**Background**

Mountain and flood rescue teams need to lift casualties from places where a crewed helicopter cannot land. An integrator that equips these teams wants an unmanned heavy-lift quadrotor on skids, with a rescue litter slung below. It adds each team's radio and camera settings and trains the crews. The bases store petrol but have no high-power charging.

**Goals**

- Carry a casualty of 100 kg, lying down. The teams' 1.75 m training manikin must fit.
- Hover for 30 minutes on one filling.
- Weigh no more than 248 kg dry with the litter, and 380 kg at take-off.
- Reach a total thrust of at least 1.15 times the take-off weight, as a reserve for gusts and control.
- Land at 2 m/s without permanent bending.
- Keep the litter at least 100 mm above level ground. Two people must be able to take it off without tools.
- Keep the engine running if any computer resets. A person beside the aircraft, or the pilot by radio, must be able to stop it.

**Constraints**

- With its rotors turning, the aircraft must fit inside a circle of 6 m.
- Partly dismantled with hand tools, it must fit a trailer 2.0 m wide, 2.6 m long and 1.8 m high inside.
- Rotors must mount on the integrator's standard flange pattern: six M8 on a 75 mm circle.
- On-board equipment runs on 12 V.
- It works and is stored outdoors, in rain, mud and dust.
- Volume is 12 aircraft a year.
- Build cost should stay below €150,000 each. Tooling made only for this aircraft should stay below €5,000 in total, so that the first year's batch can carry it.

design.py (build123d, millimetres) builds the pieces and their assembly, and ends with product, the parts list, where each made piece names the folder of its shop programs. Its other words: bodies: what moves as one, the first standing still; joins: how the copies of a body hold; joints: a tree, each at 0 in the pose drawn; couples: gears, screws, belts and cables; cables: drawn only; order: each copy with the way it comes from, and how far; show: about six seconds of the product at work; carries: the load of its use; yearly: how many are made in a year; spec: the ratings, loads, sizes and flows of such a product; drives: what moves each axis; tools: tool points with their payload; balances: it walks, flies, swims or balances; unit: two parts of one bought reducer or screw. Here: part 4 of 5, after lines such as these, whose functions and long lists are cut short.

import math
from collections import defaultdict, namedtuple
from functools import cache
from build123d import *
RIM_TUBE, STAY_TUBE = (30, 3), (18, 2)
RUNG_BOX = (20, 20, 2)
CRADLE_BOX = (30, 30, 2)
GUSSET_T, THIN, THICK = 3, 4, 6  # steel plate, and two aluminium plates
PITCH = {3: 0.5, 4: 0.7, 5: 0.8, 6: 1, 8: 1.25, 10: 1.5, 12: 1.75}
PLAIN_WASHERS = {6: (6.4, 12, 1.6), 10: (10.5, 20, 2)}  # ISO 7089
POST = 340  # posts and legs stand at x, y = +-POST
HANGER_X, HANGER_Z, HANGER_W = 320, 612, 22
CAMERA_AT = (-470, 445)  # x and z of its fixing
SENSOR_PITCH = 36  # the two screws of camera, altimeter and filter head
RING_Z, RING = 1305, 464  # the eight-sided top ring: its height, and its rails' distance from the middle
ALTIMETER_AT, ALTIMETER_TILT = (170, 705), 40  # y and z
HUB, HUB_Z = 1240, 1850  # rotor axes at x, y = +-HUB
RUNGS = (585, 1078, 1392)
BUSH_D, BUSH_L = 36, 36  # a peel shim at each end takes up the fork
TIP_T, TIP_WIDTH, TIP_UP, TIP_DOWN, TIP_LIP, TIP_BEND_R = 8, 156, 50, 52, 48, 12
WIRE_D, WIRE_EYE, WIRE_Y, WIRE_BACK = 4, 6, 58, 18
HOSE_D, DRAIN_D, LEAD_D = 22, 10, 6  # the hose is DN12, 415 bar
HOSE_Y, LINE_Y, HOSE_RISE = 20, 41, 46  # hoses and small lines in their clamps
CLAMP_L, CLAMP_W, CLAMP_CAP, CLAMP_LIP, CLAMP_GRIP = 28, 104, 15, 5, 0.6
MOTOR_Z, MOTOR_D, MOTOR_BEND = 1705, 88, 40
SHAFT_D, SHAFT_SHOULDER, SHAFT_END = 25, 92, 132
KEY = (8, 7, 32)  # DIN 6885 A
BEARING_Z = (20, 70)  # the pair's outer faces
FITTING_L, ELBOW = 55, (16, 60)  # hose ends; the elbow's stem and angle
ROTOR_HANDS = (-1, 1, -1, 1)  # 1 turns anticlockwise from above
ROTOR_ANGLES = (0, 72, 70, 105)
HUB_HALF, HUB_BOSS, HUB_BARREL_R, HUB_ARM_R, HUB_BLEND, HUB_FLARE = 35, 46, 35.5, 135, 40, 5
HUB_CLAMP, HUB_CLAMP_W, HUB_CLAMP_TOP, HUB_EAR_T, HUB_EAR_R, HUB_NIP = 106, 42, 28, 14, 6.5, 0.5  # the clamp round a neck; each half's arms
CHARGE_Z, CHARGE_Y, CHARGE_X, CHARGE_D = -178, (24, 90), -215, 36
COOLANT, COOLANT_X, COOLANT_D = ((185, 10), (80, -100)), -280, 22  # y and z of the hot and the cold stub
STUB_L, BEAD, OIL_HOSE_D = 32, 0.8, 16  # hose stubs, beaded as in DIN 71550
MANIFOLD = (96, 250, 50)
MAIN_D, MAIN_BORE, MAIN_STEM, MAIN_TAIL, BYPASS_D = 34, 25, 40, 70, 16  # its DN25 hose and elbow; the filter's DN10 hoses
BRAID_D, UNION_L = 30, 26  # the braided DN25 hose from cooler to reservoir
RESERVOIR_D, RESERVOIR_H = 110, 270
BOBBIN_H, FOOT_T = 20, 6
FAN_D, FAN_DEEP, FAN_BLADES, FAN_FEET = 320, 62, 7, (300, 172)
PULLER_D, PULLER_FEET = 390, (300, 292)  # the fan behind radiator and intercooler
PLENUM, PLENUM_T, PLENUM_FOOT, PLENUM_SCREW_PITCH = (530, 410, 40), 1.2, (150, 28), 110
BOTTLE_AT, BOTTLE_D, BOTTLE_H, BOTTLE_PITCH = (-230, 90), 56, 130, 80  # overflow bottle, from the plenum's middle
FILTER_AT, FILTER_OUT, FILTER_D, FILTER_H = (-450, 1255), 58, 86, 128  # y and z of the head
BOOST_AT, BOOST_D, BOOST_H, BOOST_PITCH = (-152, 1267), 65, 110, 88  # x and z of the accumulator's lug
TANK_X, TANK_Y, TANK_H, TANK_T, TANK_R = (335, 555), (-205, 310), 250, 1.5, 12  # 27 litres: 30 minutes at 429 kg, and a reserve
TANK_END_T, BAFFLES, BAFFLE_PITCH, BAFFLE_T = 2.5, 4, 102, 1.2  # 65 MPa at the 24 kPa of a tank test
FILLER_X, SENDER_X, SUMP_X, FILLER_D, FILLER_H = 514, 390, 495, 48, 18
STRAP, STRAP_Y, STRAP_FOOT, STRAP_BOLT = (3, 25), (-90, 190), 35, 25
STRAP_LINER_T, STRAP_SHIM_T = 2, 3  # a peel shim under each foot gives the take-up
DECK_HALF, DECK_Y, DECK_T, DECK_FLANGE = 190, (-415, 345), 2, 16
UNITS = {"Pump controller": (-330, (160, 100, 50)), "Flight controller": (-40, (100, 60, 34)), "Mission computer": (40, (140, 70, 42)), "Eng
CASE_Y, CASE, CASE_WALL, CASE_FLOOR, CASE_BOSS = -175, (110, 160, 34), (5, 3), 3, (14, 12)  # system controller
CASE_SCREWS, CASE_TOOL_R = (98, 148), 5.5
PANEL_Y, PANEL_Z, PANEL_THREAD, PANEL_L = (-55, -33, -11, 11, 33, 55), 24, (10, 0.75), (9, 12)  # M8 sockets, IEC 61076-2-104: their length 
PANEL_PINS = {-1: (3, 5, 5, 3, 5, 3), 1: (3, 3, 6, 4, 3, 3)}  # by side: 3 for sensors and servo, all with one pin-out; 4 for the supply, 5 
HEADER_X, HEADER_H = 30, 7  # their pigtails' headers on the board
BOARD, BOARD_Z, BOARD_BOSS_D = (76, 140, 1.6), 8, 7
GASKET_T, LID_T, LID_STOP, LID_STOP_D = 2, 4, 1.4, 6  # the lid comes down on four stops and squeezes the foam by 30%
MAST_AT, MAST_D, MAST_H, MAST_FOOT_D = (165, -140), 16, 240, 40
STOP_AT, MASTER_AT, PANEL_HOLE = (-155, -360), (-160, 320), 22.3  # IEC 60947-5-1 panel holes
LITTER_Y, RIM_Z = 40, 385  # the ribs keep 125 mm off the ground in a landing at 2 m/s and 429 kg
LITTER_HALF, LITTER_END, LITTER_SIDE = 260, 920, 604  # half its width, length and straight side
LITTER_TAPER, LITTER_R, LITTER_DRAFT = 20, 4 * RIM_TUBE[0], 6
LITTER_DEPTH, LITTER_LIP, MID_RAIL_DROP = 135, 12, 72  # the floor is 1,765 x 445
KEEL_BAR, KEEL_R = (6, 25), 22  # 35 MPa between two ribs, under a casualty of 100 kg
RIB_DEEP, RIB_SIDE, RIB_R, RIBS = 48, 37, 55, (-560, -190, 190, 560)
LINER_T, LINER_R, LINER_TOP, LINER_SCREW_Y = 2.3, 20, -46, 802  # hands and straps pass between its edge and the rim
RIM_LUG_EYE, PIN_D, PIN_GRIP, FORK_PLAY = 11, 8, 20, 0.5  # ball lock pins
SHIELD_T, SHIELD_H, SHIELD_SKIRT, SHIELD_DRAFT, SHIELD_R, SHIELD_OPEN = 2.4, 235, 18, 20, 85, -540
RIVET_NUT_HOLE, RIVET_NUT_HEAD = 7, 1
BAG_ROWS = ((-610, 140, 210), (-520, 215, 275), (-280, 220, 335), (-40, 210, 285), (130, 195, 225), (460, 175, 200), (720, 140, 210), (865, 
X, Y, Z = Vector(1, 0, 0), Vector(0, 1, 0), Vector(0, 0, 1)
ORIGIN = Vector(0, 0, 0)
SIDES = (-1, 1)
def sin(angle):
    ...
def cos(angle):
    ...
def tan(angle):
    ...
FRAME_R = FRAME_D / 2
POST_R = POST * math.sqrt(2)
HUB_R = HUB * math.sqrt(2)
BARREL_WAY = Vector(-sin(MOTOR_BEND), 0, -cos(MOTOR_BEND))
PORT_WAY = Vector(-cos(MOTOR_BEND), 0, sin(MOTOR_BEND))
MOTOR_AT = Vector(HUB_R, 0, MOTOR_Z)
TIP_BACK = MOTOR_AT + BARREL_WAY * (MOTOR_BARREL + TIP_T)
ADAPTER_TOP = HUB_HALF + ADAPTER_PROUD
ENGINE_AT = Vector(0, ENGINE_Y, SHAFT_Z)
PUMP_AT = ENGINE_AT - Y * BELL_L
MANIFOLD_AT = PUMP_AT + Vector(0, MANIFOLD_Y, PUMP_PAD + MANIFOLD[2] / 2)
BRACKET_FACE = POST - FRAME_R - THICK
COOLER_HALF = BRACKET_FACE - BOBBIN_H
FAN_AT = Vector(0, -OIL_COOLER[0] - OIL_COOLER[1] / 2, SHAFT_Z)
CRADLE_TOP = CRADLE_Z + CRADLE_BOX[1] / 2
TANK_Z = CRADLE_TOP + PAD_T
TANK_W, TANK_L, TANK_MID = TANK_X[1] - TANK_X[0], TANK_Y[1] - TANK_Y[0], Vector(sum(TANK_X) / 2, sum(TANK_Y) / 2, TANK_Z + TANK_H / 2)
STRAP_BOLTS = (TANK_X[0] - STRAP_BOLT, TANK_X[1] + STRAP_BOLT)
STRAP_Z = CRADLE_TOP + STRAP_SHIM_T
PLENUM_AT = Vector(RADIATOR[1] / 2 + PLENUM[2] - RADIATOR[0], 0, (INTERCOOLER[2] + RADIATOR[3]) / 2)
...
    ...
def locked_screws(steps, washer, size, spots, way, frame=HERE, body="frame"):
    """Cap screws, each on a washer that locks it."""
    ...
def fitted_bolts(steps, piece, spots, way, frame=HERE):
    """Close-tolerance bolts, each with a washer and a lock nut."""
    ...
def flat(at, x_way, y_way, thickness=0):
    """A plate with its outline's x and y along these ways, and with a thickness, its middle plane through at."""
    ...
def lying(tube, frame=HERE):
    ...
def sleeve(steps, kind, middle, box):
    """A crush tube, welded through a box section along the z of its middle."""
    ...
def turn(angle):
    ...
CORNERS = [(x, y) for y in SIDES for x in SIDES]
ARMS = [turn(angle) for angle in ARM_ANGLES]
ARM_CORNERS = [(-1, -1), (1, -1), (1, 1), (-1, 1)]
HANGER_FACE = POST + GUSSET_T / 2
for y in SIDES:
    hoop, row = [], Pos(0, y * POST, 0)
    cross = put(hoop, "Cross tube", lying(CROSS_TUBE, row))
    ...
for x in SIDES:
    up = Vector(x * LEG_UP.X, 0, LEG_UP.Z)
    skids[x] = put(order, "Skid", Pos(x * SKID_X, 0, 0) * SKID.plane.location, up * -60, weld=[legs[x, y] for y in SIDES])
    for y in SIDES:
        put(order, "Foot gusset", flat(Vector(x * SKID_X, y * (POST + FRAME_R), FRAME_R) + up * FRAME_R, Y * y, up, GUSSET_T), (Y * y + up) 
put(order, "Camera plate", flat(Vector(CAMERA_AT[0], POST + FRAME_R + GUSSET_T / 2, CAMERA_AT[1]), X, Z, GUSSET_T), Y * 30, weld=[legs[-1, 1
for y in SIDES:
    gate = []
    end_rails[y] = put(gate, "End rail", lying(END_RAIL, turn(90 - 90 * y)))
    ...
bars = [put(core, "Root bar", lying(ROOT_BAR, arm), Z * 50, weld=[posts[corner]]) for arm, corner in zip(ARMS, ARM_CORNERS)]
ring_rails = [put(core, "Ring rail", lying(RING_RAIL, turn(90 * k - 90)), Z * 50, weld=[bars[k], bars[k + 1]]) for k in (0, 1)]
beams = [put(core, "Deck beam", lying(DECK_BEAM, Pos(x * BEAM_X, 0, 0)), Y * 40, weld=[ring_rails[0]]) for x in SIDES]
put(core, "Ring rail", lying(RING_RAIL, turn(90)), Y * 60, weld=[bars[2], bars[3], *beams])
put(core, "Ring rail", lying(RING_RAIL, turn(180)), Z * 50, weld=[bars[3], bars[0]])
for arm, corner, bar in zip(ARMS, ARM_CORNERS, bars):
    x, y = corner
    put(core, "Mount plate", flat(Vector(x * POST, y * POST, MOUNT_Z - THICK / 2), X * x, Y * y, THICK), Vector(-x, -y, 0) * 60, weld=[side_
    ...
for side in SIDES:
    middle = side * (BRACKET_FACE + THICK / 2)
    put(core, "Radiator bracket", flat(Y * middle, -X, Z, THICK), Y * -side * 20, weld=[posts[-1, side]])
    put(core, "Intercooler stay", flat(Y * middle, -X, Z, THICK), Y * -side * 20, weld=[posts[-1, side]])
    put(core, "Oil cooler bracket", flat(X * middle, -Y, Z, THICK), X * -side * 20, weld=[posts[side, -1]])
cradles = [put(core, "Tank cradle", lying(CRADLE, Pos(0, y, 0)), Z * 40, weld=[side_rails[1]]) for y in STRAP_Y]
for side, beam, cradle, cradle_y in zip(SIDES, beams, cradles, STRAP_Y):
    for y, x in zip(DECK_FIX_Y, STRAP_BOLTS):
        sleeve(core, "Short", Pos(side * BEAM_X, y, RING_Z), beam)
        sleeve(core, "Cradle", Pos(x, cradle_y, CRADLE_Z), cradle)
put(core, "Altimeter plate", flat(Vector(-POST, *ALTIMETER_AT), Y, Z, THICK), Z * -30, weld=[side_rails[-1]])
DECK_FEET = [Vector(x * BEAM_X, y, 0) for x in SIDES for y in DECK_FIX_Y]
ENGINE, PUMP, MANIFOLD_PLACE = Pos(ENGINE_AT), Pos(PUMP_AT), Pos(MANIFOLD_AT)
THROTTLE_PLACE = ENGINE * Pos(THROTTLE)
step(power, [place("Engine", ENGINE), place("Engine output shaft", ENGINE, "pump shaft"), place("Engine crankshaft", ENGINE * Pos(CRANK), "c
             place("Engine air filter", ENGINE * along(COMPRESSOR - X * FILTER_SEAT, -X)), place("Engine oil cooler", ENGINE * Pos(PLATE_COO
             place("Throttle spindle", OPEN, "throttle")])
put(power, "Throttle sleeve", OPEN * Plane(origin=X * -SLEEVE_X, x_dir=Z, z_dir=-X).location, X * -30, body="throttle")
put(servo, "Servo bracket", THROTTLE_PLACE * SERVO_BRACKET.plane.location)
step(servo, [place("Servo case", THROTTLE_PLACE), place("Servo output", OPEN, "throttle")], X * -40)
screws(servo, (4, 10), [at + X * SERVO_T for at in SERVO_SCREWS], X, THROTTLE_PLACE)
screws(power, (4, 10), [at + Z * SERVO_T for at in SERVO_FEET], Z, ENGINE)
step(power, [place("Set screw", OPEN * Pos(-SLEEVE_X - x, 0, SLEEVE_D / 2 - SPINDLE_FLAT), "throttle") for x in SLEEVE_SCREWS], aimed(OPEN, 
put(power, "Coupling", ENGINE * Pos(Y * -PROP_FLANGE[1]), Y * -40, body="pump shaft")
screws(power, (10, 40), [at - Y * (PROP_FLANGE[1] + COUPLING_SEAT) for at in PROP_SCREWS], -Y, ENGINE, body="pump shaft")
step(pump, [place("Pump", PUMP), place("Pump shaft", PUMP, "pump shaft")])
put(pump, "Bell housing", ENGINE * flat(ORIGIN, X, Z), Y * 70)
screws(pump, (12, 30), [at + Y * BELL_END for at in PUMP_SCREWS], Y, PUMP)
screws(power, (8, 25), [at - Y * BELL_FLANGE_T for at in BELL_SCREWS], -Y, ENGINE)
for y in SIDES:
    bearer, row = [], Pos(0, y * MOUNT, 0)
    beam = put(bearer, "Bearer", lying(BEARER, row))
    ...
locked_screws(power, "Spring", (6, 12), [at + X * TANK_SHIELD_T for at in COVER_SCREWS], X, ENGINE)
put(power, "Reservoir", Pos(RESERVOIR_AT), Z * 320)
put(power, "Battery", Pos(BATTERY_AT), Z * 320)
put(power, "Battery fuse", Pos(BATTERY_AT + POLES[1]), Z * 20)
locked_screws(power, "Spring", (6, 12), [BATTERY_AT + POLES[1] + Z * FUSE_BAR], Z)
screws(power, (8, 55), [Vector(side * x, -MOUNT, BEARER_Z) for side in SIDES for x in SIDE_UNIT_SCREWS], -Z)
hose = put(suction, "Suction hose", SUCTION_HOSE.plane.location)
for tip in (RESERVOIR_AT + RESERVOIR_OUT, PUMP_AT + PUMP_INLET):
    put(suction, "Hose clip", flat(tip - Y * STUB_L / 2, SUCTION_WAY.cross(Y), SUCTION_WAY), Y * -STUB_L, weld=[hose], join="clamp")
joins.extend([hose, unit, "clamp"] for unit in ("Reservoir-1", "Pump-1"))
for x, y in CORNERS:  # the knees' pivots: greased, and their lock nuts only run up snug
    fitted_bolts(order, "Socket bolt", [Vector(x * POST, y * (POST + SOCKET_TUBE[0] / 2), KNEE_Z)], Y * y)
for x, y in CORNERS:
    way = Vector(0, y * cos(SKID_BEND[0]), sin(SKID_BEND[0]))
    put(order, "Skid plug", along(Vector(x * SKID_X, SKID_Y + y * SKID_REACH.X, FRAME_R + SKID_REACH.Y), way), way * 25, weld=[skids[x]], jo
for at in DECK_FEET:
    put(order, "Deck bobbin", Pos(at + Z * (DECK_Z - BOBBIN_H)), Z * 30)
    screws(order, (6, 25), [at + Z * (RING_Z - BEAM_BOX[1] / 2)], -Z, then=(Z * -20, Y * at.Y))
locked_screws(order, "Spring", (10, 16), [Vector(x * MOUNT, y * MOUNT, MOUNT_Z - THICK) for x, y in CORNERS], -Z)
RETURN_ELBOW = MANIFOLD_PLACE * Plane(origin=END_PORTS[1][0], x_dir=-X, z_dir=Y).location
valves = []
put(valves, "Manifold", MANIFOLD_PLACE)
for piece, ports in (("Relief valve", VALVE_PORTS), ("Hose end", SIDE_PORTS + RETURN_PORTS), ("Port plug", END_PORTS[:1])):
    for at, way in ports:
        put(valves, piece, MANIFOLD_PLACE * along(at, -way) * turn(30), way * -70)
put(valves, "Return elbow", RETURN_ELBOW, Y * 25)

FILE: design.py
step(valves, [place("O-ring", MANIFOLD_PLACE * Pos(at + Z * (ORING_RECESS[1] - MANIFOLD[2]) / 2)) for at in RISERS], Z * -10)
mount(order, "manifold", valves, Z * 4, Y * -650)
screws(order, (8, 65), [at + Z * MANIFOLD[2] / 2 for at in MANIFOLD_HOLES], Z, MANIFOLD_PLACE)

# ---------------------------------------------------------------- fuel tank
tank = []
halves = [put(tank, "Inner tank half", TANK_HALVES[-1].plane.location)]
baffles = [put(tank, "Tank baffle", flat(TANK_MID + Y * BAFFLE_PITCH * (k - (BAFFLES - 1) / 2), X, Z, BAFFLE_T), X * TANK_W * 0.6, weld=halves) for k in range(BAFFLES)]
halves.append(put(tank, "Outer tank half", TANK_HALVES[1].plane.location, X * TANK_W * 0.6, weld=halves + baffles))
for y in SIDES:
    put(tank, "Tank end", flat(TANK_MID + Y * y * (TANK_L - TANK_END_T) / 2, X, Z, TANK_END_T), Y * y * 30, weld=halves)
for side, half, neck in zip(SIDES, halves, (SENDER_AT, FILLER_AT)):
    put(tank, "Filler neck", Pos(neck), Z * 20, weld=[half])
    for end, y in zip(SIDES, STRAP_Y):
        put(tank, "Tank stop", flat(Vector(TANK_MID.X + side * (TANK_W / 2 - TANK_R - THIN), y - end * (CRADLE_BOX[0] / 2 + FORK_PLAY), TANK_Z), Y * -end, -Z, THIN), Z * -20, weld=[half])
put(tank, "Tank outlet", Pos(SUMP_AT), Z * -20, weld=halves[1:])
for y, cradle in zip(STRAP_Y, cradles):
    put(order, "Tank pad", Pos(TANK_MID.X, y, CRADLE_TOP), Z * 20, weld=[cradle], join="glue")
    lining = put(tank, "Strap liner", Pos(0, y, 0) * STRAP_LINER.plane.location, Z * (TANK_H + 10))
    put(tank, "Tank strap", Pos(0, y, 0) * TANK_STRAP.plane.location, Z * (TANK_H + 10), weld=[lining], join="glue")
mount(order, "tank", tank, Z * 4, X * 320)
step(order, [place("Strap shim", Pos(x, y, CRADLE_TOP)) for x in STRAP_BOLTS for y in STRAP_Y], Y * -35)
screws(order, (6, 45), [Vector(x, y, STRAP_Z + STRAP[0]) for x in STRAP_BOLTS for y in STRAP_Y], Z, grip=STRAP[0] + STRAP_SHIM_T + CRADLE_BOX[1])
put(order, "Filler cap", Pos(FILLER_AT + Z * FILLER_H), Z * 70)
put(order, "Level sender", Pos(SENDER_AT + Z * FILLER_H), Z * (TANK_H + 40))
for piece, port in zip(("Fuel cock", "Drain valve"), SUMP_THREADS):
    put(order, piece, Pos(SUMP_AT + port.at), Z * -20)

# ---------------------------------------------------------------- avionics deck
CASE_PLACE = Pos(0, CASE_Y, DECK_TOP)
controller = []
put(controller, "Controller case", CASE_PLACE)
put(controller, "Controller board", CASE_PLACE * Pos(0, 0, BOARD_Z), Z * 35)
screws(controller, (3, 6), [at + Z * (BOARD_Z + BOARD[2]) for at in BOARD_SCREWS], Z, CASE_PLACE)
for side in SIDES:
    step(controller, [place(PANEL_SOCKETS[pins], CASE_PLACE * along(Vector(side * CASE[0] / 2, y, PANEL_Z), X * side)) for y, pins in zip(PANEL_Y, PANEL_PINS[side])], X * side * 15)
put(controller, "Controller gasket", CASE_PLACE * Pos(0, 0, CASE[2]), Z * 15)
put(controller, "Controller lid", CASE_PLACE * Pos(0, 0, CASE[2] + LID_STOP), Z * 15)
screws(controller, (3, 10), [at + Z * (CASE[2] + LID_STOP + LID_T) for at in grid(*CASE_SCREWS)], Z, CASE_PLACE)
deck = []
put(deck, "Deck", DECK.plane.location)
mount(deck, "system controller", controller, Z * 40)
step(deck, [place(name, Pos(0, y, DECK_TOP)) for name, (y, _) in UNITS.items()], Z * 70)
screws(deck, (4, 10), [at + Y * UNITS[name][0] + Z * DECK_Z for name in UNITS for at in unit_screws(name)] + [at + Y * CASE_Y + Z * DECK_Z for at in grid(*CASE_SCREWS)], -Z)
put(deck, "Mast foot", Pos(*MAST_AT, DECK_TOP), Z * 30)
put(deck, "Mast foot", Pos(*MAST_AT, DECK_Z - THIN), Z * -30)
put(deck, "Mast", Pos(*MAST_AT, DECK_TOP + THIN), Z * 30)
locked_screws(deck, "Wedge", (8, 25), [Vector(*MAST_AT, DECK_Z - THIN)], -Z)
put(deck, "Antenna", Pos(*MAST_AT, DECK_TOP + THIN + MAST_H), Z * 20)
for piece, at in (("Stop button", STOP_AT), ("Master switch", MASTER_AT)):
    put(deck, piece, Pos(*at, DECK_TOP), Z * 50)
    put(deck, "Panel nut", along(Vector(*at, DECK_Z), -Z), Z * -45)
mount(order, "deck", deck, Z * 120)
locked_screws(order, "Spring", (6, 8), [at + Z * DECK_TOP for at in DECK_FEET], Z)

# ---------------------------------------------------------------- arms with their motors
MOTOR_ELBOWS = {side: Pos(MOTOR_AT) * Plane(origin=MOTOR_PORTS[side], x_dir=BARREL_WAY, z_dir=PORT_WAY).location for side in SIDES}
CLAMPS = [flat(upper_at(r, 0), ARM_WAY, Y) for r in RUNGS]
SPOTS = ("root", "inner", "outer", "tip")
for k, (arm, angle) in enumerate(zip(ARMS, ROTOR_ANGLES), 1):
    truss, rotor = [], f"rotor {k}"
    lower, webs = put(truss, "Lower chord", lying(LOWER, arm)), {}
    stand = lambda tube: aimed(arm, tube.end - tube.start).normalized() * 25
    webs[1] = [put(truss, f"Left {spot} diagonal", lying(tube, arm), stand(tube), weld=[lower]) for spot, tube in zip(SPOTS, WEB[1])]
    left = put(truss, "Left chord", lying(UPPER[1], arm), aimed(arm, ARM_UP + Y * 0.6) * 40, weld=webs[1])
    across = [put(truss, "Apex tube", lying(APEX, arm), aimed(arm, -Y) * 120, weld=[left, lower])]
    across += [put(truss, f"{spot} rung", lying(tube, arm), aimed(arm, -Y) * 25, weld=[left]) for spot, tube in zip(("Root", "Middle", "Tip"), RUNG)]
    for rung, clamp in zip(across[1:], CLAMPS):
        sleeve(truss, "Short", arm * clamp, rung)
    across += [put(truss, f"{spot} brace", lying(tube, arm), aimed(arm, -Y) * 25, weld=[left]) for spot, tube in zip(("Root", "Middle", "Tip"), BRACE)]
    webs[-1] = [put(truss, f"Right {spot} diagonal", lying(tube, arm), stand(tube), weld=[lower]) for spot, tube in zip(SPOTS, WEB[-1])]
    right = put(truss, "Right chord", lying(UPPER[-1], arm), aimed(arm, ARM_UP * 0.27 - Y) * 50, weld=webs[-1] + across)
    for root, chord, way in zip(ROOTS, (left, right, lower), (ARM_WAY, ARM_WAY, (LOWER.end - LOWER.start).normalized())):
        put(truss, "Root bush", arm * along(root - Y * BUSH_L / 2, Y), aimed(arm, way) * -30, weld=[chord])
    plate = put(truss, "Tip plate", arm * TIP_PLANE.location, aimed(arm, BARREL_WAY) * -40, weld=[left, right])
    for side, chord in ((1, left), (-1, right)):
        axes = tube_plane(UPPER[side])
        put(truss, "Chord fin", arm * flat(UPPER[side].end, axes.x_dir, -axes.z_dir, THIN), aimed(arm, -axes.x_dir - axes.z_dir * 0.5) * 40, weld=[chord, plate])
    motor = arm * Pos(MOTOR_AT)
    shaft = Pos(motor.position) * turn(angle)
    races = (Pos(0, 0, BEARING_Z[0]), Pos(0, 0, BEARING_Z[1]) * Rot(180, 0, 0))
    housing, spindle = place("Motor housing", motor), place("Motor shaft", shaft, rotor)
    seated = [place("Motor seal", motor * Pos(0, 0, SEAL_Z[0])), *(place("Motor bearing cup", motor * race) for race in races)]
    cones = [place("Motor bearing cone", shaft * race, rotor) for race in races]
    joins.extend([[name, housing, "press"] for name in seated] + [[name, spindle, "press"] for name in cones])
    step(truss, [housing, place("Motor barrel", motor), *seated, spindle, *cones], aimed(arm, BARREL_WAY) * -60)
    locked_screws(truss, "Wedge", (8, 20), [TIP_BACK + spot for spot in MOTOR_HOLES], BARREL_WAY, arm)
    for side in SIDES:
        put(truss, "Hose elbow", arm * MOTOR_ELBOWS[side], aimed(arm, PORT_WAY) * 25)
    for piece in ("Hose saddle", "Hose cap"):
        step(truss, [place(piece, arm * clamp) for clamp in CLAMPS], aimed(arm, ARM_UP) * 30)
    for clamp in CLAMPS:
        screws(truss, (6, 80), [moved(clamp, Z * (HOSE_RISE + CLAMP_CAP))], ARM_UP, arm, HOSE_RISE + CLAMP_CAP + RUNG_BOX[1] / 2, then=[aimed(arm, ARM_WAY) * -30, aimed(arm, ARM_UP) * 200] if clamp is CLAMPS[-1] else [aimed(arm, Y) * 200])
    mount(order, f"arm {k}", truss, aimed(arm, X) * 80)
    for roots, way in ((ROOTS[:2], Z), (ROOTS[2:], -Z)):
        step(order, [place("Root shim", arm * along(root + Y * side * BUSH_L / 2, Y * side)) for root in roots for side in SIDES], way * 90)
    for side, roots in ((1, ROOTS[::2]), (-1, ROOTS[1:2])):
        fitted_bolts(order, "Root bolt", [root + Y * side * (FRAME_R + THICK) for root in roots], Y * side, arm)
for arm in ARMS:
    put(order, "Bracing wire", arm * Pos(WIRE_HOLES[1] - Z * (TIP_T + WIRE_EYE / 2)) * turn(135), Z * -20)
screws(order, (8, 25), [moved(arm, at) for arm in ARMS for at in WIRE_HOLES.values()], Z, grip=TIP_T + WIRE_EYE)

# ---------------------------------------------------------------- coolers, filter and sensors
FILTER_PLACE = Pos(-BRACKET_FACE - THICK - FILTER_OUT, *FILTER_AT)
BOOST_PLACE = Pos(BOOST_AT[0], FAN_AT.Y, BOOST_AT[1])
FAN_PLACE, PLENUM_PLACE, SIDE_FACE = flat(FAN_AT, X, Z), flat(PLENUM_AT, Y, Z), turn(-90)
BOTTLE_PLACE = PLENUM_PLACE * Pos(BOTTLE_AT)
plenum = []
put(plenum, "Plenum", PLENUM_PLACE)
step(plenum, [place("Radiator fan shroud", PLENUM_PLACE), place("Radiator fan wheel", PLENUM_PLACE, "radiator fan")], X * 40)
screws(plenum, (6, 16), [at + Z * FOOT_T for at in grid(*PULLER_FEET)], Z, PLENUM_PLACE, FOOT_T + PLENUM_T)
put(plenum, "Overflow bottle", BOTTLE_PLACE, X * 40)
locked_screws(plenum, "Spring", (6, 8), [at - Z * PLENUM_T for at in BOTTLE_SCREWS], -Z, BOTTLE_PLACE)
put(order, "Filter head", FILTER_PLACE, Y * -120)
screws(order, (6, 16), [Vector(FILTER_OUT + THICK, side * SENSOR_PITCH / 2, 0) for side in SIDES], X, FILTER_PLACE)
for piece, frame, spots in (("Radiator", SIDE_FACE, RADIATOR_SPOTS), ("Intercooler", SIDE_FACE, INTERCOOLER_SPOTS), ("Oil cooler", HERE, OIL_COOLER_SPOTS)):
    cooler = []
    put(cooler, piece, frame)
    if piece == "Radiator":
        mount(cooler, "plenum", plenum, X * 40)
        locked_screws(cooler, "Spring", (6, 12), [at + Vector(0, PLENUM_FOOT[0] / 2, PLENUM_T - PLENUM[2]) for at in PLENUM_SCREWS], Z, PLENUM_PLACE)
    for side in SIDES:
        step(cooler, [place("Cooler bobbin", frame * along(Vector(side * COOLER_HALF, -out, z), X * side)) for out, z in spots], aimed(frame, X) * side * 22)
    mount(order, piece.lower(), cooler, aimed(frame, -Y) * 200)
    for side in SIDES:
        locked_screws(order, "Spring", (6, 12), [Vector(side * (BRACKET_FACE + THICK), -out, z) for out, z in spots], X * side, frame)
step(order, [place("Fan shroud", FAN_PLACE), place("Fan wheel", FAN_PLACE, "fan")], Y * -60)
put(order, "Accumulator", BOOST_PLACE, Y * -60)
screws(order, (6, 16), [at - Y * FOOT_T for at in FAN_SCREWS + BOOST_SCREWS], -Y)
put(order, "Filter can", FILTER_PLACE * Pos(0, 0, -FILTER_HEAD_H / 2), Z * -16, Vector(0, -120, 0))
CAMERA_PLACE = flat(Vector(CAMERA_AT[0], POST + FRAME_R + GUSSET_T, CAMERA_AT[1]), -X, Z)
ALTIMETER_PLACE = flat(Vector(-POST - THICK / 2, *ALTIMETER_AT), Vector(0, -cos(ALTIMETER_TILT), -sin(ALTIMETER_TILT)), Vector(0, -sin(ALTIMETER_TILT), cos(ALTIMETER_TILT)))
for piece, frame, plate_t in (("Camera", CAMERA_PLACE, GUSSET_T), ("Altimeter", ALTIMETER_PLACE, THICK)):
    put(order, piece, frame, aimed(frame, Z) * 40)
    screws(order, (6, 16), [Vector(side * SENSOR_PITCH / 2, 0, -plate_t) for side in SIDES], -Z, frame)

# ---------------------------------------------------------------- rotors
# A rotor's three blades are matched to 0.5 g m, and set to one pitch on a gauge. It is then balanced to ISO 21940 G6.3, with more washers on its clamp bolts.
for k, (arm, hand, angle) in enumerate(zip(ARMS, ROTOR_HANDS, ROTOR_ANGLES), 1):
    rotor, hub, propeller = f"rotor {k}", Pos(moved(arm, Vector(HUB_R, 0, HUB_Z))) * turn(angle), []
    put(order, "Motor key", hub * flat(Vector(SHAFT_D / 2 - 0.6 * KEY[1], 0, MOTOR_Z - HUB_Z + KEY_Z + KEY[2] / 2), Z, -Y), aimed(hub, X) * 15, body=rotor)
    put(order, "Rotor adapter", hub, Z * 50, body=rotor)
    put(propeller, "Hub half", hub * Rot(180, 0, 0), body=rotor)
    step(propeller, [place(("Clockwise blade", "Anticlockwise blade")[hand > 0], hub * turn(at), rotor) for at in BLADE_ANGLES], Z * 50)
    put(propeller, "Hub half", hub, Z * 50, body=rotor)
    step(propeller, [place("Washer M6", hub * Pos(at + Z * HUB_EAR_T), rotor) for at in HUB_BOLTS], Z * 30)
    screws(propeller, (6, 45), [at + Z * (HUB_EAR_T + PLAIN_WASHERS[6][2]) for at in HUB_BOLTS], Z, hub, 2 * HUB_EAR_T + PLAIN_WASHERS[6][2], rotor)
    mount(order, f"propeller {k}", propeller, Z * 90)
    locked_screws(order, "Wedge", (8, 80), [at + Z * HUB_HALF for at in HUB_SCREWS], Z, hub, rotor)
    put(order, "Hub cap", hub * Pos(0, 0, ADAPTER_TOP), Z * 20, body=rotor)
    locked_screws(order, "Wedge", (8, 80), [Z * (ADAPTER_TOP + CAP_SEAT)], Z, hub, rotor)

# ---------------------------------------------------------------- litter
# It comes off without tools: six ball lock pins are pulled, the drag stays swing up, and its rim is lifted out of the four hooks.
LITTER = Pos(LITTER_AT)
FLOOR = LITTER * Pos(0, 0, LINER_T - LITTER_DEPTH)
litter = []
ribs = [place("Litter rib", LITTER * flat(Y * y, X, Z, THIN)) for y in RIBS]
step(litter, ribs)
rails = {}
for piece, shape in (("Mid rail", MID_RAIL), ("Top rail", TOP_RAIL)):
    for end, near in ((-1, ribs[:2]), (1, ribs[2:])):
        rails[piece, end] = put(litter, piece, LITTER * turn(90 + 90 * end) * shape.plane.location, Z * 120 if shape is TOP_RAIL else Y * end * (RIBS[-1] + 20), weld=near + [rails[piece, -1]] if end > 0 else near)
put(litter, "Litter keel", LITTER * KEEL.plane.location, Z * 200, weld=[*ribs, *rails.values()])
HOOK_Y, DRAG_CHEEK = HANGER_FACE + THICK / 2, STAY_TUBE[1] + FORK_PLAY + THICK / 2
lugs = {(x, y, cheek): put(litter, "Rim lug", flat(Vector(x * LITTER_HALF, y * (HOOK_Y + cheek * (THICK + FORK_PLAY)), RIM_Z), -Z, X, THICK), Vector(x, 0, -2) * 6, X * x * 60, weld=[rails["Top rail", y]]) for x, y in CORNERS for cheek in SIDES}
fins = {(x, cheek): put(litter, "Rim fin", flat(DRAG_ENDS[1] + X * x * (LITTER_HALF + cheek * DRAG_CHEEK), Y, Z, THICK), Z * 30, weld=[rails["Top rail", 1]]) for x in SIDES for cheek in SIDES}
for end in SIDES:  # the shield fits either end
    for at, normal in SHIELD_SCREWS:
        seat = LITTER * turn(90 + 90 * end) * along(at, normal)
        put(litter, "Rivet nut", seat, aimed(seat, Z) * 20, weld=[rails["Top rail", end]], join="crimp")
liner = put(litter, "Litter liner", LITTER, Z * 220)
step(litter, [place("Button screw", LITTER * Pos(at + Z * LINER_T)) for at in LINER_SCREWS], Z * 25)
step(litter, [place("Lock nut M6", LITTER * along(at - Z * KEEL_BAR[0], -Z)) for at in LINER_SCREWS], Z * -15)
put(litter, "Head blocks", FLOOR, Z * 200, weld=[liner], join="rests")
step(litter, [bag := place("Casualty bag", FLOOR), place("Manikin head", FLOOR)], Z * 260)
joins.append([bag, liner, "rests"])
put(litter, "Head shield", LITTER, Z * 120)
for at, normal in SHIELD_SCREWS:
    put(litter, "Thumb screw", LITTER * along(at + normal * (RIVET_NUT_HEAD + SHIELD_T), normal), normal * 20)
mount(order, "litter", litter, Y * -1500)
for x, y in CORNERS:
    put(order, "Hanger", flat(Vector(x * LITTER_HALF, y * HOOK_Y, RIM_Z), X * x, Z, THICK), Z * -RIM_TUBE[0], X * x * 50, Y * y * 40)
    screws(order, (8, 20), [Vector(x * HANGER_X, y * (HANGER_FACE + THICK), HANGER_Z)], Y * y, grip=THICK + GUSSET_T, then=(Y * y * -40, X * x * 700))
    keeper = Vector(x * LITTER_HALF, y * (HOOK_Y - 1.5 * THICK - FORK_PLAY + PIN_GRIP), RIM_Z - KEEPER_DROP)
    put(order, "Ball lock pin", flat(keeper, X, Z * -y), Y * y * 32, weld=[lugs[x, y, -1]], join="snap")
for y in SIDES:
    put(order, "Side stay", flat((HOOK_EYE + TAB_EYE) / 2 + Y * y * (HANGER_FACE - THICK / 2), X, Z, THICK), Y * -y * 25)
    for eye, length, lug_t in ((HOOK_EYE, 25, THICK), (TAB_EYE, 20, GUSSET_T)):
        screws(order, (8, length), [eye + Y * y * (HANGER_FACE + lug_t)], Y * y, grip=THICK + lug_t, then=(Y * y * -40, X * 700))
for x in SIDES:
    top, foot = (at + X * x * LITTER_HALF for at in DRAG_ENDS)
    way = (foot - top).normalized()
    put(order, "Drag stay", flat(top, way, X.cross(way)), X.cross(way) * 45, X * x * 600)
    screws(order, (8, 20), [top + X * x * (STAY_TUBE[1] + GUSSET_T)], X * x, grip=2 * (STAY_TUBE[1] + GUSSET_T), then=(Y * 50, X * x * 700))
    put(order, "Ball lock pin", flat(foot + X * x * (PIN_GRIP - DRAG_CHEEK - THICK / 2), Y, Z * x), X * x * 32, weld=[fins[x, -1]], join="snap")

# ================================================================ hoses and wiring
# Oil, 46 l/min and 305 bar a rotor at full power, relieved at 380: pump outlet, manifold, pressure hose, motor, return hose, manifold gallery; then all
#   183 l/min in DN25 hose through the oil cooler to the reservoir, whose bladder and air bottle hold it at 2 bar, and to the pump's inlet. The cooler's
#   pressure drop sends a side stream through the filter. Each motor's case drain goes to the pump's case.
# Fuel: tank, sump, cock, filter, twin pumps, engine. Engine oil: tank, pump, plate cooler, bearings and turbocharger, and back by the scavenge hose.
# Coolant, 32 kW with the engine oil's heat: engine, both passes of the radiator, engine; the pressure cap vents to the overflow bottle. The radiator's fan draws
#   0.7 kg/s through radiator and intercooler. Air: filter, compressor, intercooler from end to end, throttle.
# 12 V, 76 A from the engine's three alternators, for a load of 70 A; and a 12 V lithium battery, through its 80 A fuse and the master switch, to the fuse box.
#   From its fuses: pump controller 15 A (12 solenoid valves, shaft sensor and four pressure sensors on the pump's harness), engine controller 15 A (ignition,
#   injectors, fuel pumps, the starter's solenoid), oil cooler's fan 15 A, radiator's fan 40 A, flight controller 2 A (antenna, altimeter), mission computer 5 A
#   (camera, radio), system controller 7.5 A. Their cables hold both poles. The starter has its own cable from the battery. Fuse box and engine return to the
#   battery's minus, and a strap bonds the engine to the frame and the tank.
# The system controller makes 5 V and 3.3 V. It reads the four motors' speed sensors, the oil temperature and the fuel level, drives the throttle servo (12 V, 2.8 A
#   at its peak) and two relays, and has a CAN link each to the flight, pump and engine controllers, with a suppressor at its header. Logic, servo and relays each have their own fuse.
# Two run relays in parallel feed ignition, fuel pumps and the pump's valves. Their coils hang on the fuse box's own supply, each through one of the stop button's
#   two closed contacts and the kill relay's closed contact, so that no processor holds them in: a reset or a blown fuse leaves engine, pump and fans running.
# The stop button, pressed, drops both. While the rotors turn they are dropped by radio: two outputs of the system controller together pull in the kill relay.
#   So does the hand-held stop's own receiver in the fuse box, through two contacts in series. They close only on a coded command, and stay closed until the master switch is turned off.
#   The system controller's other relay switches the fans off while the oil is cold.
cables = []


def lay(d, corners, finish="black rubber", bend=4.5):
    """A hose or cable along corner points, with each corner rounded as widely as its legs allow."""
    corners = [Vector(at) for at in corners]
    runs = [b - a for a, b in zip(corners, corners[1:])]
    needs = [0] + [tan(a.get_angle(b) / 2) * bend * d for a, b in zip(runs, runs[1:])] + [0]
    room = [min(1, (run.length - 1) / max(a + b, 0.01)) for run, a, b in zip(runs, needs, needs[1:])]
    cuts = [0] + [need * min(a, b) for need, a, b in zip(needs[1:], room, room[1:])] + [0]
    through = []
    for k, run in enumerate(runs):
        way = run.normalized()
        start, end = corners[k] + way * cuts[k], corners[k + 1] - way * cuts[k + 1]
        for at in (start, end) if (end - start).length > d or len(runs) == 1 else (start,) if k == 0 else (end,) if k == len(runs) - 1 else ((start + end) / 2,):
            if not through or (at - Vector(through[-1][1])).length > 0.5:
                through.append(["frame", [round(v, 1) for v in at], [round(v, 3) for v in way]])
    cables.append({"d": d, "finish": finish, "through": through})


def socket_at(name, k):
    return unit_socket(name, k) + Vector(0, UNITS[name][0], DECK_TOP)


def panel_at(side, k):
    """A socket of the system controller."""
    return Vector(side * (CASE[0] / 2 + PANEL_L[1]), CASE_Y + PANEL_Y[k], DECK_TOP + PANEL_Z)


def aisle(at, x):
    return Vector(x, at.Y, at.Z)


def link(a, b, x):
    """A lead between two units. A long one lies on the deck in its own lane, under those that cross it."""
    ahead = math.copysign(30, b.Y - a.Y)
    lane = [Vector(x, y, DECK_TOP + LEAD_D / 2 + 0.5) for y in (a.Y + ahead, b.Y - ahead)] if abs(b.Y - a.Y) > 2.5 * abs(ahead) else []
    lay(LEAD_D, [a, aisle(a, x), *lane, aisle(b, x), b])


def along_arm(arm, y, inner=POST_R - 25):
    return [moved(arm * CLAMPS[2], Vector(40, y, HOSE_RISE)), moved(arm * CLAMPS[0], Vector(inner - RUNGS[0], y, HOSE_RISE))]


LINE_DROP = (ORIGIN, X * -25, Vector(-140, 0, -92))
DRAIN_WAYS = (((-255, -380, 1295), (-220, -420, 1240), -150), ((300, -300, 1280), (230, -340, 1200), 160), ((270, 310, 1325), (260, 20, 1220), 140), ((-325, 210, 1305), (-255, -60, 1165), -140))  # inside the core, and the x of the last bend
for k, (arm, (x, y)) in enumerate(zip(ARMS, ARM_CORNERS)):
    for side in SIDES:
        pressure = side == -x * y
        at, way = (SIDE_PORTS if pressure else RETURN_PORTS)[k]
        port, elbow = MANIFOLD_AT + at - way * FITTING_L, arm * MOTOR_ELBOWS[side]
        tip = [moved(elbow, ELBOW_END), moved(elbow, ELBOW_END + ELBOW_WAY * 60)]
        inner = [aisle(port, x * 190)] if y < 0 else [Vector(x * (275 if pressure else 245), 120, RING_Z + 20), aisle(port, x * (275 if pressure else 245))]
        lay(HOSE_D, [*tip, *along_arm(arm, side * HOSE_Y, POST_R - 40), *inner, port])
    nipple, tip = PUMP_AT + PUMP_NIPPLES[x, y], MOTOR_AT + MOTOR_LINES[1]
    lay(DRAIN_D, [*(moved(arm, tip + off) for off in LINE_DROP), *along_arm(arm, LINE_Y, POST_R - 40), *DRAIN_WAYS[k][:2], aisle(nipple, DRAIN_WAYS[k][2]), nipple])
    plug, tip = panel_at(x, (0, 5)[y > 0]), MOTOR_AT + MOTOR_LINES[-1]
    inner = [Vector(300, 180, DECK_TOP + 25), aisle(plug, 175)] if min(x, y) > 0 else [Vector(x * 215, y * 260 - 20, DECK_TOP + 30), aisle(plug, x * 215)]
    lay(LEAD_D, [*(moved(arm, tip + off) for off in LINE_DROP), *along_arm(arm, -LINE_Y), *inner, plug])

start = moved(RETURN_ELBOW, MAIN_END)
lay(MAIN_D, [start, aisle(start, -260), Vector(-345, -160, COOLER_IN.Z), COOLER_IN + Y * 20, COOLER_IN])
end = RESERVOIR_AT + RESERVOIR_IN
lay(BRAID_D, [COOLER_OUT, COOLER_OUT - Z * 92, Vector(end.X, end.Y, COOLER_OUT.Z - 92), end], "stainless steel")
FILTER_IN, FILTER_BACK = (moved(FILTER_PLACE, Y * side * FILTER_PORT) for side in SIDES)
lay(BYPASS_D, [COOLER_TAP, COOLER_TAP - Y * 55, FILTER_IN - Y * 56, FILTER_IN])
end = RESERVOIR_AT + RESERVOIR_BYPASS
lay(BYPASS_D, [FILTER_BACK, FILTER_BACK + Y * 80, Vector(-340, -280, 1200), end - X * 50, end])
BOOST_TOP, RESERVOIR_TOP = moved(BOOST_PLACE, BOOST_PORT), RESERVOIR_AT + Z * (RESERVOIR_H + 14)
lay(LEAD_D, [BOOST_TOP, BOOST_TOP + Z * 35, (RESERVOIR_TOP.X, -420, BOOST_TOP.Z + 48), RESERVOIR_TOP + Z * 20, RESERVOIR_TOP])
for (y, z), at in zip(COOLANT, COOLANT_STUBS):
    start, end = ENGINE_AT + Vector(COOLANT_X, y, z), moved(SIDE_FACE, at)
    lay(COOLANT_D, [start, start - X * 70, end + X * 80, end])
for y, at in zip(CHARGE_Y, CHARGE_STUBS):
    start, end = ENGINE_AT + Vector(CHARGE_X, y, CHARGE_Z), moved(SIDE_FACE, at)
    lay(CHARGE_D, [start, aisle(start, (start.X + end.X) / 2), aisle(end, (start.X + end.X) / 2), end])
start, end = moved(SIDE_FACE, OVERFLOW), moved(BOTTLE_PLACE, BOTTLE_NIPPLE)
lay(LEAD_D, [start, start + X * 30, Vector(end.X, end.Y - 26, 1200), end - Y * 26, end])
for at in OIL_STUBS:
    lay(OIL_HOSE_D, [ENGINE_AT + at, ENGINE_AT + aisle(at, OIL_TANK.X - OIL_TANK_R - OIL_STUB_L)])
PLUG = {name: ENGINE_AT + at for name, at in ENGINE_PLUGS.items()}
FUEL_TOP, HARNESS_TOP = PLUG["fuel"] + Z * 30, PLUG["harness"] + Z * 30
start, end = SUMP_AT + SUMP_THREADS[0].at + COCK_TAIL, FUEL_PUMP_AT + FUEL_IN
lay(DRAIN_D, [start, aisle(start, 300), Vector(end.X + 10, end.Y - 80, start.Z + 10), end - Y * 70, end])
start = FUEL_PUMP_AT + FUEL_OUT
lay(DRAIN_D, [start, start - Y * 50, Vector(start.X, start.Y - 50, FUEL_TOP.Z + 45), FUEL_TOP + Z * 45, FUEL_TOP])

OUTER = DECK_HALF + 18  # cables go down past the deck's edge here
link(panel_at(-1, 1), socket_at("Pump controller", 0), -128)
link(panel_at(-1, 4), socket_at("Flight controller", 0), -112)
link(panel_at(-1, 2), socket_at("Engine controller", 1), -120)
link(panel_at(1, 3), socket_at("Fuse box", 3), 125)
link(panel_at(1, 2), socket_at("Fuse box", 4), 132)
link(socket_at("Pump controller", 2), socket_at("Fuse box", 7), 139)
link(socket_at("Engine controller", 2), socket_at("Fuse box", 5), 146)
link(socket_at("Mission computer", 2), socket_at("Fuse box", 6), 153)
link(socket_at("Flight controller", 2), socket_at("Mission computer", 0), -110)
link(socket_at("Flight controller", 1), socket_at("Fuse box", 0), -136)
for side in SIDES:  # the sockets' pigtails, to their plugs on the board
    for k in range(len(PANEL_Y)):
        start = aisle(panel_at(side, k), side * (CASE[0] / 2 - PANEL_L[0]))
        lay(1.8, [start, aisle(start, side * HEADER_X), Vector(side * HEADER_X, start.Y, DECK_TOP + BOARD_Z + BOARD[2] + HEADER_H)])
start, end = socket_at("Fuse box", 10), Vector(*STOP_AT, DECK_TOP - SWITCH_DEEP)
lay(LEAD_D, [start, aisle(start, -OUTER - 34), Vector(-OUTER - 34, start.Y - 50, end.Z - 35), Vector(end.X, -200, end.Z - 35), end - Z * 35, end])
start, end = panel_at(1, 4), SENDER_AT + Z * FILLER_H + SENDER_PLUG
lay(LEAD_D, [start, aisle(start, 115), Vector(130, -110, start.Z + 8), Vector(300, -60, start.Z), aisle(end, 310), end])
start, end = socket_at("Fuse box", 11), moved(PLENUM_PLACE, fan_plug(PULLER_D))
lay(8, [start, aisle(start, -OUTER - 40), Vector(-300, end.Y + 35, 1200), Vector(end.X, end.Y + 35, 1160), end + Y * 35, end])
start, end = panel_at(-1, 3), moved(THROTTLE_PLACE, SERVO_PLUG)
lay(LEAD_D, [start, aisle(start, -OUTER), Vector(-OUTER, -100, DECK_Z - 50), end - Y * 40, end])
start, end = panel_at(1, 1), OIL_SENSOR
lay(LEAD_D, [start, aisle(start, 200), Vector(200, start.Y - 20, DECK_Z - 45), Vector(end.X + 22, -270, 1270), Vector(end.X + 22, -330, end.Z + 30), end + Y * 45, end])
start, end = socket_at("Engine controller", 3), FUEL_PUMP_AT + FUEL_PLUG
lay(LEAD_D, [start, aisle(start, OUTER), Vector(OUTER, end.Y - 30, 1240), Vector(310, end.Y - 30, 1180), aisle(end, 310), end])
start, end = socket_at("Pump controller", 1), PUMP_AT + PUMP_PLUG
lay(DRAIN_D, [start, aisle(start, OUTER + 22), Vector(OUTER + 22, end.Y - 25, DECK_Z - 60), Vector(OUTER + 22, end.Y, end.Z), end])
start = socket_at("Engine controller", 0)
lay(DRAIN_D, [start, aisle(start, -OUTER - 10), Vector(-OUTER - 10, HARNESS_TOP.Y, HARNESS_TOP.Z + 40), HARNESS_TOP + Z * 40, HARNESS_TOP])
start, end = socket_at("Flight controller", 3), Vector(MAST_AT[0] - 18, MAST_AT[1], DECK_TOP + THIN + MAST_H)
lay(4, [start, aisle(start, end.X), Vector(end.X, end.Y, start.Z + 16), end])
start, end = socket_at("Flight controller", 4), moved(ALTIMETER_PLACE, ALTIMETER_PLUG)
lay(LEAD_D, [start, aisle(start, OUTER), Vector(OUTER, -40, 1180), Vector(OUTER, -80, 760), Vector(-POST - 40, 60, 760), moved(ALTIMETER_PLACE, ALTIMETER_PLUG + Y * 22), end])
start, end = socket_at("Mission computer", 1), moved(CAMERA_PLACE, CAMERA_PLUG)
lay(LEAD_D, [start, aisle(start, -295), Vector(-305, 325, 1160), Vector(-300, 390, 1100), Vector(-POST, 385, 700), end + Z * 40, end])
start, end = socket_at("Fuse box", 8), moved(FAN_PLACE, fan_plug(FAN_D))
lay(LEAD_D, [start, aisle(start, 182), Vector(182, 240, start.Z + 24), Vector(182, -420, start.Z + 24), Vector(225, end.Y - 6, start.Z), aisle(end, 225), end])
start, end = socket_at("Fuse box", 1), PLUG["alternator"]
lay(8, [start, aisle(start, -OUTER - 12), Vector(-OUTER - 12, end.Y, 1260), Vector(end.X, end.Y, 1260), end], "red rubber")
start, end = socket_at("Fuse box", 12), PLUG["pad"]
lay(8, [start, aisle(start, -OUTER), Vector(-OUTER, start.Y - 30, 1255), Vector(end.X, end.Y, 1255), end], "red rubber")
MASTER_IN, MASTER_OUT = (Vector(MASTER_AT[0], MASTER_AT[1] + side * MASTER_STUDS, DECK_TOP + 8 - SWITCH_DEEP) for side in SIDES)
start = socket_at("Fuse box", 2)
lay(8, [start, aisle(start, -120), Vector(-130, 400, start.Z + 10), MASTER_OUT + Y * 105, MASTER_OUT], "red rubber")
minus, plus = (BATTERY_AT + at for at in POLES)
fused = plus + FUSE_STUD
lay(8, [fused, fused + Z * 70, Vector(200, -60, 1190), Vector(140, 0, 1272), Vector(MASTER_IN.X, 170, 1272), MASTER_IN - Y * 50, MASTER_IN], "red rubber")
lay(8, [plus + Z * 10, plus + Z * 35, Vector(200, -160, plus.Z + 75), PLUG["starter"] - Y * 25, PLUG["starter"]], "red rubber")
lay(8, [minus, minus + Z * 30, Vector(minus.X + 5, -155, minus.Z + 40), PLUG["earth"] + X * 30, PLUG["earth"]])
start = socket_at("Fuse box", 9)
lay(8, [start, aisle(start, -OUTER - 22), Vector(-OUTER - 22, start.Y, 1262), Vector(-60, -20, 1268), Vector(150, -90, 1262), Vector(minus.X - 20, -150, 1130), minus + Z * 50, minus])
end = Vector(STRAP_BOLTS[0], STRAP_Y[0], STRAP_Z + STRAP[0] + 6)
lay(4, [PLUG["earth"], PLUG["earth"] + Vector(25, 0, -40), end + Vector(-50, 0, 40), end + Z * 30, end], "green rubber")

for y, half, height in (BAG_ROWS[2], BAG_ROWS[4], BAG_ROWS[6]):  # the casualty's lashings
    y, top, rim = y + LITTER_Y, RIM_Z - LITTER_DEPTH + height + 14, LITTER_HALF - max(y - SHOULDER_Y, 0) * tan(LITTER_TAPER)
    knot = RIM_Z + RIM_TUBE[0] / 2 + 0.5
    lay(LEAD_D, [(-rim, y, knot), (-half + 25, y, top), (half - 25, y, top), (rim, y, knot)], bend=16)


# ================================================================ bill of materials
SCREW_SIZES = sorted(tuple(map(int, name[7:].split("x"))) for name in places if name.startswith("Screw M"))
TUBE_ALLOY, SHEET_ALLOY, BILLET_ALLOY = "aluminium 6061-T6", "aluminium 5052-H32", "aluminium 7075-T6"
DARK, BLACK, SILVER = "#2e2c2a paint", "#1c1c1e paint", "aluminium"
MOTOR = "bent-axis hydraulic motor 18 cc, 400 bar, with speed sensor"
ENGINE_UNIT = "petrol motor: turbocharged flat-four aero engine 1352 cc, 104 kW, with 2.54:1 gearbox, oil tank, oil cooler, 12 V alternators of 16 A, 30 A and 30 A, and starter with solenoid"
PUMP_UNIT = "digital displacement pump 4 x 24 cc, 420 bar, SAE C, 12 V valves"
FAN_UNIT = "axial cooling fan 305 mm with guard and brushless motor 12 V 140 W"
PULLER_UNIT = "axial cooling fan 375 mm with guard and brushless motor 12 V 400 W"
SERVO_UNIT = "throttle servo 12 V 1.5 A, 2.7 N m"
MANIKIN = "foam training manikin in a casualty bag"


def listed(threads):
    return [{"male": t.male, "d": t.d, "pitch": t.pitch or PITCH[t.d], "from": list(t.at), "to": list(t.at + t.way * t.depth)} for t in threads]


def made(names, material, finish):
    return {name: {"folder": name.lower().replace(" ", "_"), "material": material, "finish": finish} for name in names.split(", ")}


def bought(what, material, finish, grams, threads=(), **more):
    return {"bought": what, "material": material, "finish": finish, "grams": grams, **({"threads": listed(threads)} if threads else {}), **more}


pieces = {
    **made("Skid, Leg, Leg socket, Socket floor, Cross tube, Foot gusset, Knee gusset, Leg tab, Drag lug, Camera plate", "alloy steel 42CrMo4", DARK),
    **made("Left post, Right post, End rail, Side rail, Root bar, Ring rail, Deck beam, Tank cradle, Bearer, Short crush tube, Cradle crush tube, Small crush tube, Large crush tube, Mount plate, Upper lug, Lower lug, Radiator bracket, Oil cooler bracket, Intercooler stay, Altimeter plate", TUBE_ALLOY, DARK),
    **made("Left chord, Right chord, Lower chord, Apex tube, Root brace, Middle brace, Tip brace, Root rung, Middle rung, Tip rung, Root bush, Chord fin", TUBE_ALLOY, DARK),
    **made(", ".join(f"{side} {spot} diagonal" for side in ("Left", "Right") for spot in SPOTS), TUBE_ALLOY, DARK),
    **made("Tip plate", SHEET_ALLOY, DARK),
    **made("Hose saddle, Hose cap", "PA12", "#c8c8c4 plastic"),
    **made("Clockwise blade, Anticlockwise blade", "ash", "#9b8f7e paint"),
    **made("Hub half, Manifold", BILLET_ALLOY, SILVER),
    **made("Rotor adapter", "alloy steel 42CrMo4", "zinc steel"),
    **made("Hub cap, Mast", TUBE_ALLOY, "black anodised aluminium"),
    **made("Bell housing, Controller case", TUBE_ALLOY, SILVER),
    **made("Throttle sleeve", "stainless steel 303", "stainless steel"),
    **made("Servo bracket, Controller lid, Mast foot", SHEET_ALLOY, SILVER),
    **made("Inner tank half, Outer tank half, Tank end, Tank stop, Plenum, Deck", SHEET_ALLOY, DARK),
    **made("Tank baffle, Tank strap", SHEET_ALLOY, SILVER),
    **made("Heat shield, Tank heat shield", "stainless steel 304", "stainless steel"),
    **made("Tank pad, Controller gasket", "foam", "black rubber"),  # closed-cell nitrile
    **made("Controller board", "FR4", "green"),
    **made("Top rail, Mid rail, Litter rib, Litter keel, Rim lug, Rim fin, Hanger, Side stay, Drag stay", TUBE_ALLOY, DARK),
    **made("Litter liner", "HDPE", "#17171a plastic"),
    **made("Head shield", "PETG", "clear"),
    "Motor housing": bought(MOTOR, "cast iron", "#38342f paint", 3900, MOTOR_THREADS),
    "Motor shaft": bought(MOTOR, "steel", "steel", 850, SHAFT_THREADS),
    "Motor barrel": bought(MOTOR, "steel", "steel", 590),
    "Motor bearing cup": bought(MOTOR, "steel", "steel", 80),
    "Motor bearing cone": bought(MOTOR, "steel", "steel", 150),
    "Motor seal": bought(MOTOR, "rubber FKM", "#5a3a28 plastic", 10),
    "Motor key": bought("parallel key DIN6885 A 8 x 7 x 32, steel C45", "steel C45", "steel", 13),
    "Engine": bought(ENGINE_UNIT, "aluminium", "#2b2b2d paint", 64000, ENGINE_THREADS),
    "Engine output shaft": bought(ENGINE_UNIT, "steel", "steel", 3400, OUTPUT_THREADS),
    "Engine crankshaft": bought(ENGINE_UNIT, "steel", "steel", 7000),
    "Engine exhaust": bought(ENGINE_UNIT, "stainless steel", "#5e554c paint", 7700),
    "Engine oil tank": bought(ENGINE_UNIT, "aluminium", SILVER, 1600),
    "Engine oil cooler": bought(ENGINE_UNIT, "aluminium", SILVER, 600),
    "Engine alternator": bought(ENGINE_UNIT, "aluminium", SILVER, 2600),
    "Engine air filter": bought(ENGINE_UNIT, "rubber", "#5c1a1a plastic", 270),
    "Throttle spindle": bought(ENGINE_UNIT, "brass", "brass", 30),
    "Servo case": bought(SERVO_UNIT, "aluminium", BLACK, 250, SERVO_THREADS),
    "Servo output": bought(SERVO_UNIT, "steel", "steel", 7),
    "Coupling": bought("torsionally flexible flange coupling 600 N m, SAE C 14-tooth spline", "steel", BLACK, 2200),
    "Pump": bought(PUMP_UNIT, "ductile iron", BLACK, 35700, PUMP_THREADS),
    "Pump shaft": bought(PUMP_UNIT, "steel", "steel", 5000),
    "Relief valve": bought("relief and anti-cavitation cartridge 380 bar, M22 x 1.5, with its nose and head seals", "steel", "zinc steel", 130, FITTING_THREADS),
    "Port plug": bought("port plug ISO 6149 M22 x 1.5 with seal", "steel", "zinc steel", 45, FITTING_THREADS),
    "Hose end": bought("crimp hose end DN12, swivel stud M22 x 1.5 with seal, 420 bar", "steel", "zinc steel", 130, FITTING_THREADS),
    "Hose elbow": bought("crimp hose end DN12, 60 degree, swivel stud M22 x 1.5 with seal, 420 bar", "steel", "zinc steel", 150, FITTING_THREADS),
    "Return elbow": bought("crimp hose end DN25, 90 degree, swivel stud M33 x 2 with seal, 70 bar", "aluminium", SILVER, 130, MAIN_THREADS),
    "Fuel pump": bought("twin fuel pump set 12 V 8 A, 3 bar, returnless, with filter and heat shield", "aluminium", SILVER, 1300),
    "Battery fuse": bought("battery terminal fuse 80 A in its holder", "copper", "red plastic", 60),
    "O-ring": {"bought": "ORING 14x2", "material": "rubber FKM"},
    "Reservoir": bought("hydraulic reservoir 2 l with a 1 l bladder and a filling coupling", "aluminium", "#3a3a3c paint", 1300, SIDE_UNIT_THREADS),
    "Suction hose": bought("moulded suction hose DN38, 180 degrees", "rubber NBR", "black rubber", 160),
    "Hose clip": bought("worm-drive hose clip DIN 3017, 32 to 50 x 12", "stainless steel 304", "stainless steel", 25),
    "Accumulator": bought("accumulator air bottle 0.3 l, charged to 2 bar, with a 4 bar relief valve", "aluminium", "#8c8a80 paint", 450),
    "Filter head": bought("spin-on off-line filter head with bypass", "aluminium", SILVER, 380, FILTER_HEAD_THREADS),
    "Filter can": bought("spin-on filter element 10 micron", "steel", "#d9641e paint", 420, FILTER_CAN_THREADS),
    "Radiator": bought("aluminium water radiator 590 x 300 x 40, two passes, with a 1.2 bar cap", "aluminium", "#201a18 paint", 2500, RADIATOR_THREADS),
    "Overflow bottle": bought("coolant overflow bottle 0.3 l with vented cap", "PP", "#d8d4c4 plastic", 70, BOTTLE_THREADS),
    "Radiator fan shroud": bought(PULLER_UNIT, "PA6-GF30", "black plastic", 1750),
    "Radiator fan wheel": bought(PULLER_UNIT, "PA6-GF30", "black plastic", 450),
    "Intercooler": bought("aluminium charge air cooler 730 x 110 x 60", "aluminium", "#9a9a9e paint", 1900, side_threads(INTERCOOLER_SPOTS)),
    "Oil cooler": bought("aluminium oil cooler 590 x 330 x 46, 25 bar, with thermistor", "aluminium", "#201a18 paint", 4200, OIL_COOLER_THREADS),
    "Fan shroud": bought(FAN_UNIT, "PA6-GF30", "#6a665c plastic", 1150),
    "Fan wheel": bought(FAN_UNIT, "PA6-GF30", "#55524a plastic", 350),
    "Filler neck": bought("weld-on aluminium filler neck M42 x 2", TUBE_ALLOY, DARK, 35, NECK_THREADS),
    "Filler cap": bought("vented fuel cap M42 x 2 with seal", "aluminium", BLACK, 80, FILLER_CAP_THREADS),
    "Tank outlet": bought("weld-on aluminium sump with standpipe, two ports M12 x 1.5", TUBE_ALLOY, DARK, 150, SUMP_THREADS),
    "Fuel cock": bought("fuel cock M12 x 1.5 with seal and 10 mm hose tail", "aluminium", SILVER, 45, VALVE_THREADS),
    "Drain valve": bought("push-to-drain valve M12 x 1.5 with seal", "brass", "brass", 20, VALVE_THREADS),
    "Level sender": bought("tubular fuel level sensor 10 to 180 ohm, M42 x 2 with seal", "aluminium", SILVER, 140, FILLER_CAP_THREADS),
    "Strap liner": bought("rubber strip 25 x 2, cut to length", "rubber NBR", "black rubber", 41),
    "Strap shim": bought("laminated peel shim 6.4 x 20 x 3, peeled to fit", "aluminium", SILVER, 2.3),
    "Shield spacer": bought("spacer sleeve 8.4 x 14 x 12", "stainless steel 304", "stainless steel", 9),
    "Battery": bought("LiFePO4 starter battery 12 V 12 Ah with protection and thermistor, in its mounting case", "ABS", "black plastic", 1900, BATTERY_THREADS),
    "Pump controller": bought("digital displacement pump controller 12 V 100 W, J1939, sealed", "aluminium", "#85858a paint", 900, unit_threads("Pump controller")),
    "Flight controller": bought("flight controller 12 V 5 W with inertial sensors, compass and barometer, sealed", "aluminium", BLACK, 180, unit_threads("Flight controller")),
    "Mission computer": bought("mission computer with radio 12 V 20 W, sealed", "aluminium", BLACK, 450, unit_threads("Mission computer")),
    "Engine controller": bought("engine control unit 12 V 30 W, two channels, sealed", "aluminium", BLACK, 800, unit_threads("Engine controller")),
    "Fuse box": bought("fuse and relay box 12 V 80 A with a 16 A and a 30 A regulator, two run relays, kill, start and fan relays, and a coded radio stop receiver with two latching contacts in series and its hand-held sender", "PA6-GF30", "black plastic", 1300, unit_threads("Fuse box")),
    "Antenna": bought("satellite positioning antenna 5 V, M8 stud", "ASA", "#3a3a3a plastic", 60, ANTENNA_THREADS),
    "Stop button": bought("sealed mushroom kill switch 12 V 10 A for a 22 mm hole, latching, 2 NC", "PA6", "red plastic", 56, SWITCH_THREADS),
    "Master switch": bought("battery master switch 22 mm, 12 V 100 A", "PA6", "black plastic", 90, SWITCH_THREADS),
    "Panel nut": bought("panel nut M22 x 1.5", "PA6", "grey plastic", 4, PANEL_NUT_THREADS),
    "Camera": bought("gimbal camera 140 mm, 12 V 15 W", "aluminium", BLACK, 1100, SENSOR_THREADS),
    "Altimeter": bought("radar altimeter 12 V 3 W", "aluminium", BLACK, 300, SENSOR_THREADS),
    "Bracing wire": bought("stainless strand 4 mm with swaged eyes and a locking turnbuckle", "stainless steel 316", "stainless steel", 330),
    "Engine mount": bought("rubber buffer mount 50 x 50 M10, two tapped holes", "steel and chloroprene", BLACK, 186, ENGINE_MOUNT_THREADS),
    "Deck bobbin": bought("rubber buffer mount 20 x 20 M6, two tapped holes", "steel and chloroprene", BLACK, 19, DECK_BOBBIN_THREADS),
    "Cooler bobbin": bought("rubber buffer mount 25 x 20 M6, stud 18 mm and tapped hole", "steel and chloroprene", BLACK, 28, COOLER_BOBBIN_THREADS),
    "Skid plug": bought("rubber end bung for tube 38.1 x 1.2", "rubber EPDM", "black rubber", 10),
    "Casualty bag": bought(MANIKIN, "foam", "#1b2216 plastic", 7000, prop=True),
    "Manikin head": bought(MANIKIN, "foam", "#b8b4a8 plastic", 400, prop=True),
    "Head blocks": bought("head immobiliser", "foam", "#d9541e plastic", 600, prop=True),
    "Wedge washer M8": bought("wedge-locking washer pair M8", "steel", "zinc steel", 1.6),
    "Wedge washer M10": bought("wedge-locking washer pair M10", "steel", "zinc steel", 2.3),
    "Spring washer M6": {"bought": "DIN137 M6"},
    "Spring washer M10": {"bought": "DIN137 M10"},
    "Root shim": bought("laminated peel shim 10.5 x 30 x 2, peeled to fit", "aluminium", SILVER, 1.8),
    "Rivet nut": bought("set blind nut M5 for a 7 mm hole, grip 0.5 to 3", "steel", "zinc steel", 2, RIVET_NUT_THREADS),
    "Thumb screw": bought("knurled thumb screw DIN464 M5 x 16 with locking patch", "stainless steel 304", "stainless steel", 16, THUMB_THREADS),
    **{name: bought(f"sealed panel socket M8, {pins} pins, IEC 61076-2-104, M10 x 0.75 thread, with a pigtail and its JST plug", "brass", "nickel", 8, PANEL_SOCKET_THREADS) for pins, name in PANEL_SOCKETS.items()},
    "Ball lock pin": bought("ball lock pin 8 x 20 with T-handle", "stainless steel 304", "stainless steel", 30),
    **{name: bought(f"close-tolerance socket head bolt M10 x {length}, 10.9, with {FITTED_THREAD} mm of thread", "alloy steel", "zinc steel", round(0.62 * length + 10), [Thread(Z * -length, Z, FITTED_THREAD, 10, None, True)]) for name, length in FITTED_LENGTHS.items()},
    **{f"Washer M{d}": {"bought": f"ISO7089 M{d}"} for d in PLAIN_WASHERS},
    "Button screw": {"bought": "ISO7380 M6x16"},
    "Set screw": {"bought": "ISO4026 M4x5"},
    **{f"Screw M{d}x{length}": {"bought": f"ISO4762 M{d}x{length}"} for d, length in SCREW_SIZES},
    **{f"Lock nut M{d}": {"bought": f"ISO7040 M{d}"} for d in NUTS},
}


def copies(piece, shape):
    return [where * shape for where in places[piece]]


if __name__ == "__main__":
    assembly = Compound(children=[
        *copies("Skid", make_skid()),  # Skid
        *copies("Leg", make_leg()),  # Leg
        *copies("Leg socket", make_leg_socket()),  # Leg socket
        *copies("Socket floor", make_socket_floor()),  # Socket floor
        *copies("Cross tube", make_cross_tube()),  # Cross tube
        *copies("Foot gusset", make_foot_gusset()),  # Foot gusset
        *copies("Knee gusset", make_knee_gusset()),  # Knee gusset
        *copies("Leg tab", make_leg_tab()),  # Leg tab
        *copies("Drag lug", make_drag_lug()),  # Drag lug
        *copies("Camera plate", make_camera_plate()),  # Camera plate
        *copies("Left post", make_left_post()),  # Left post
        *copies("Right post", make_right_post()),  # Right post
        *copies("End rail", make_end_rail()),  # End rail
        *copies("Side rail", make_side_rail()),  # Side rail
        *copies("Root bar", make_root_bar()),  # Root bar
        *copies("Ring rail", make_ring_rail()),  # Ring rail
        *copies("Deck beam", make_deck_beam()),  # Deck beam
        *copies("Tank cradle", make_tank_cradle()),  # Tank cradle
        *copies("Bearer", make_bearer()),  # Bearer
        *copies("Short crush tube", make_short_crush_tube()),  # Short crush tube
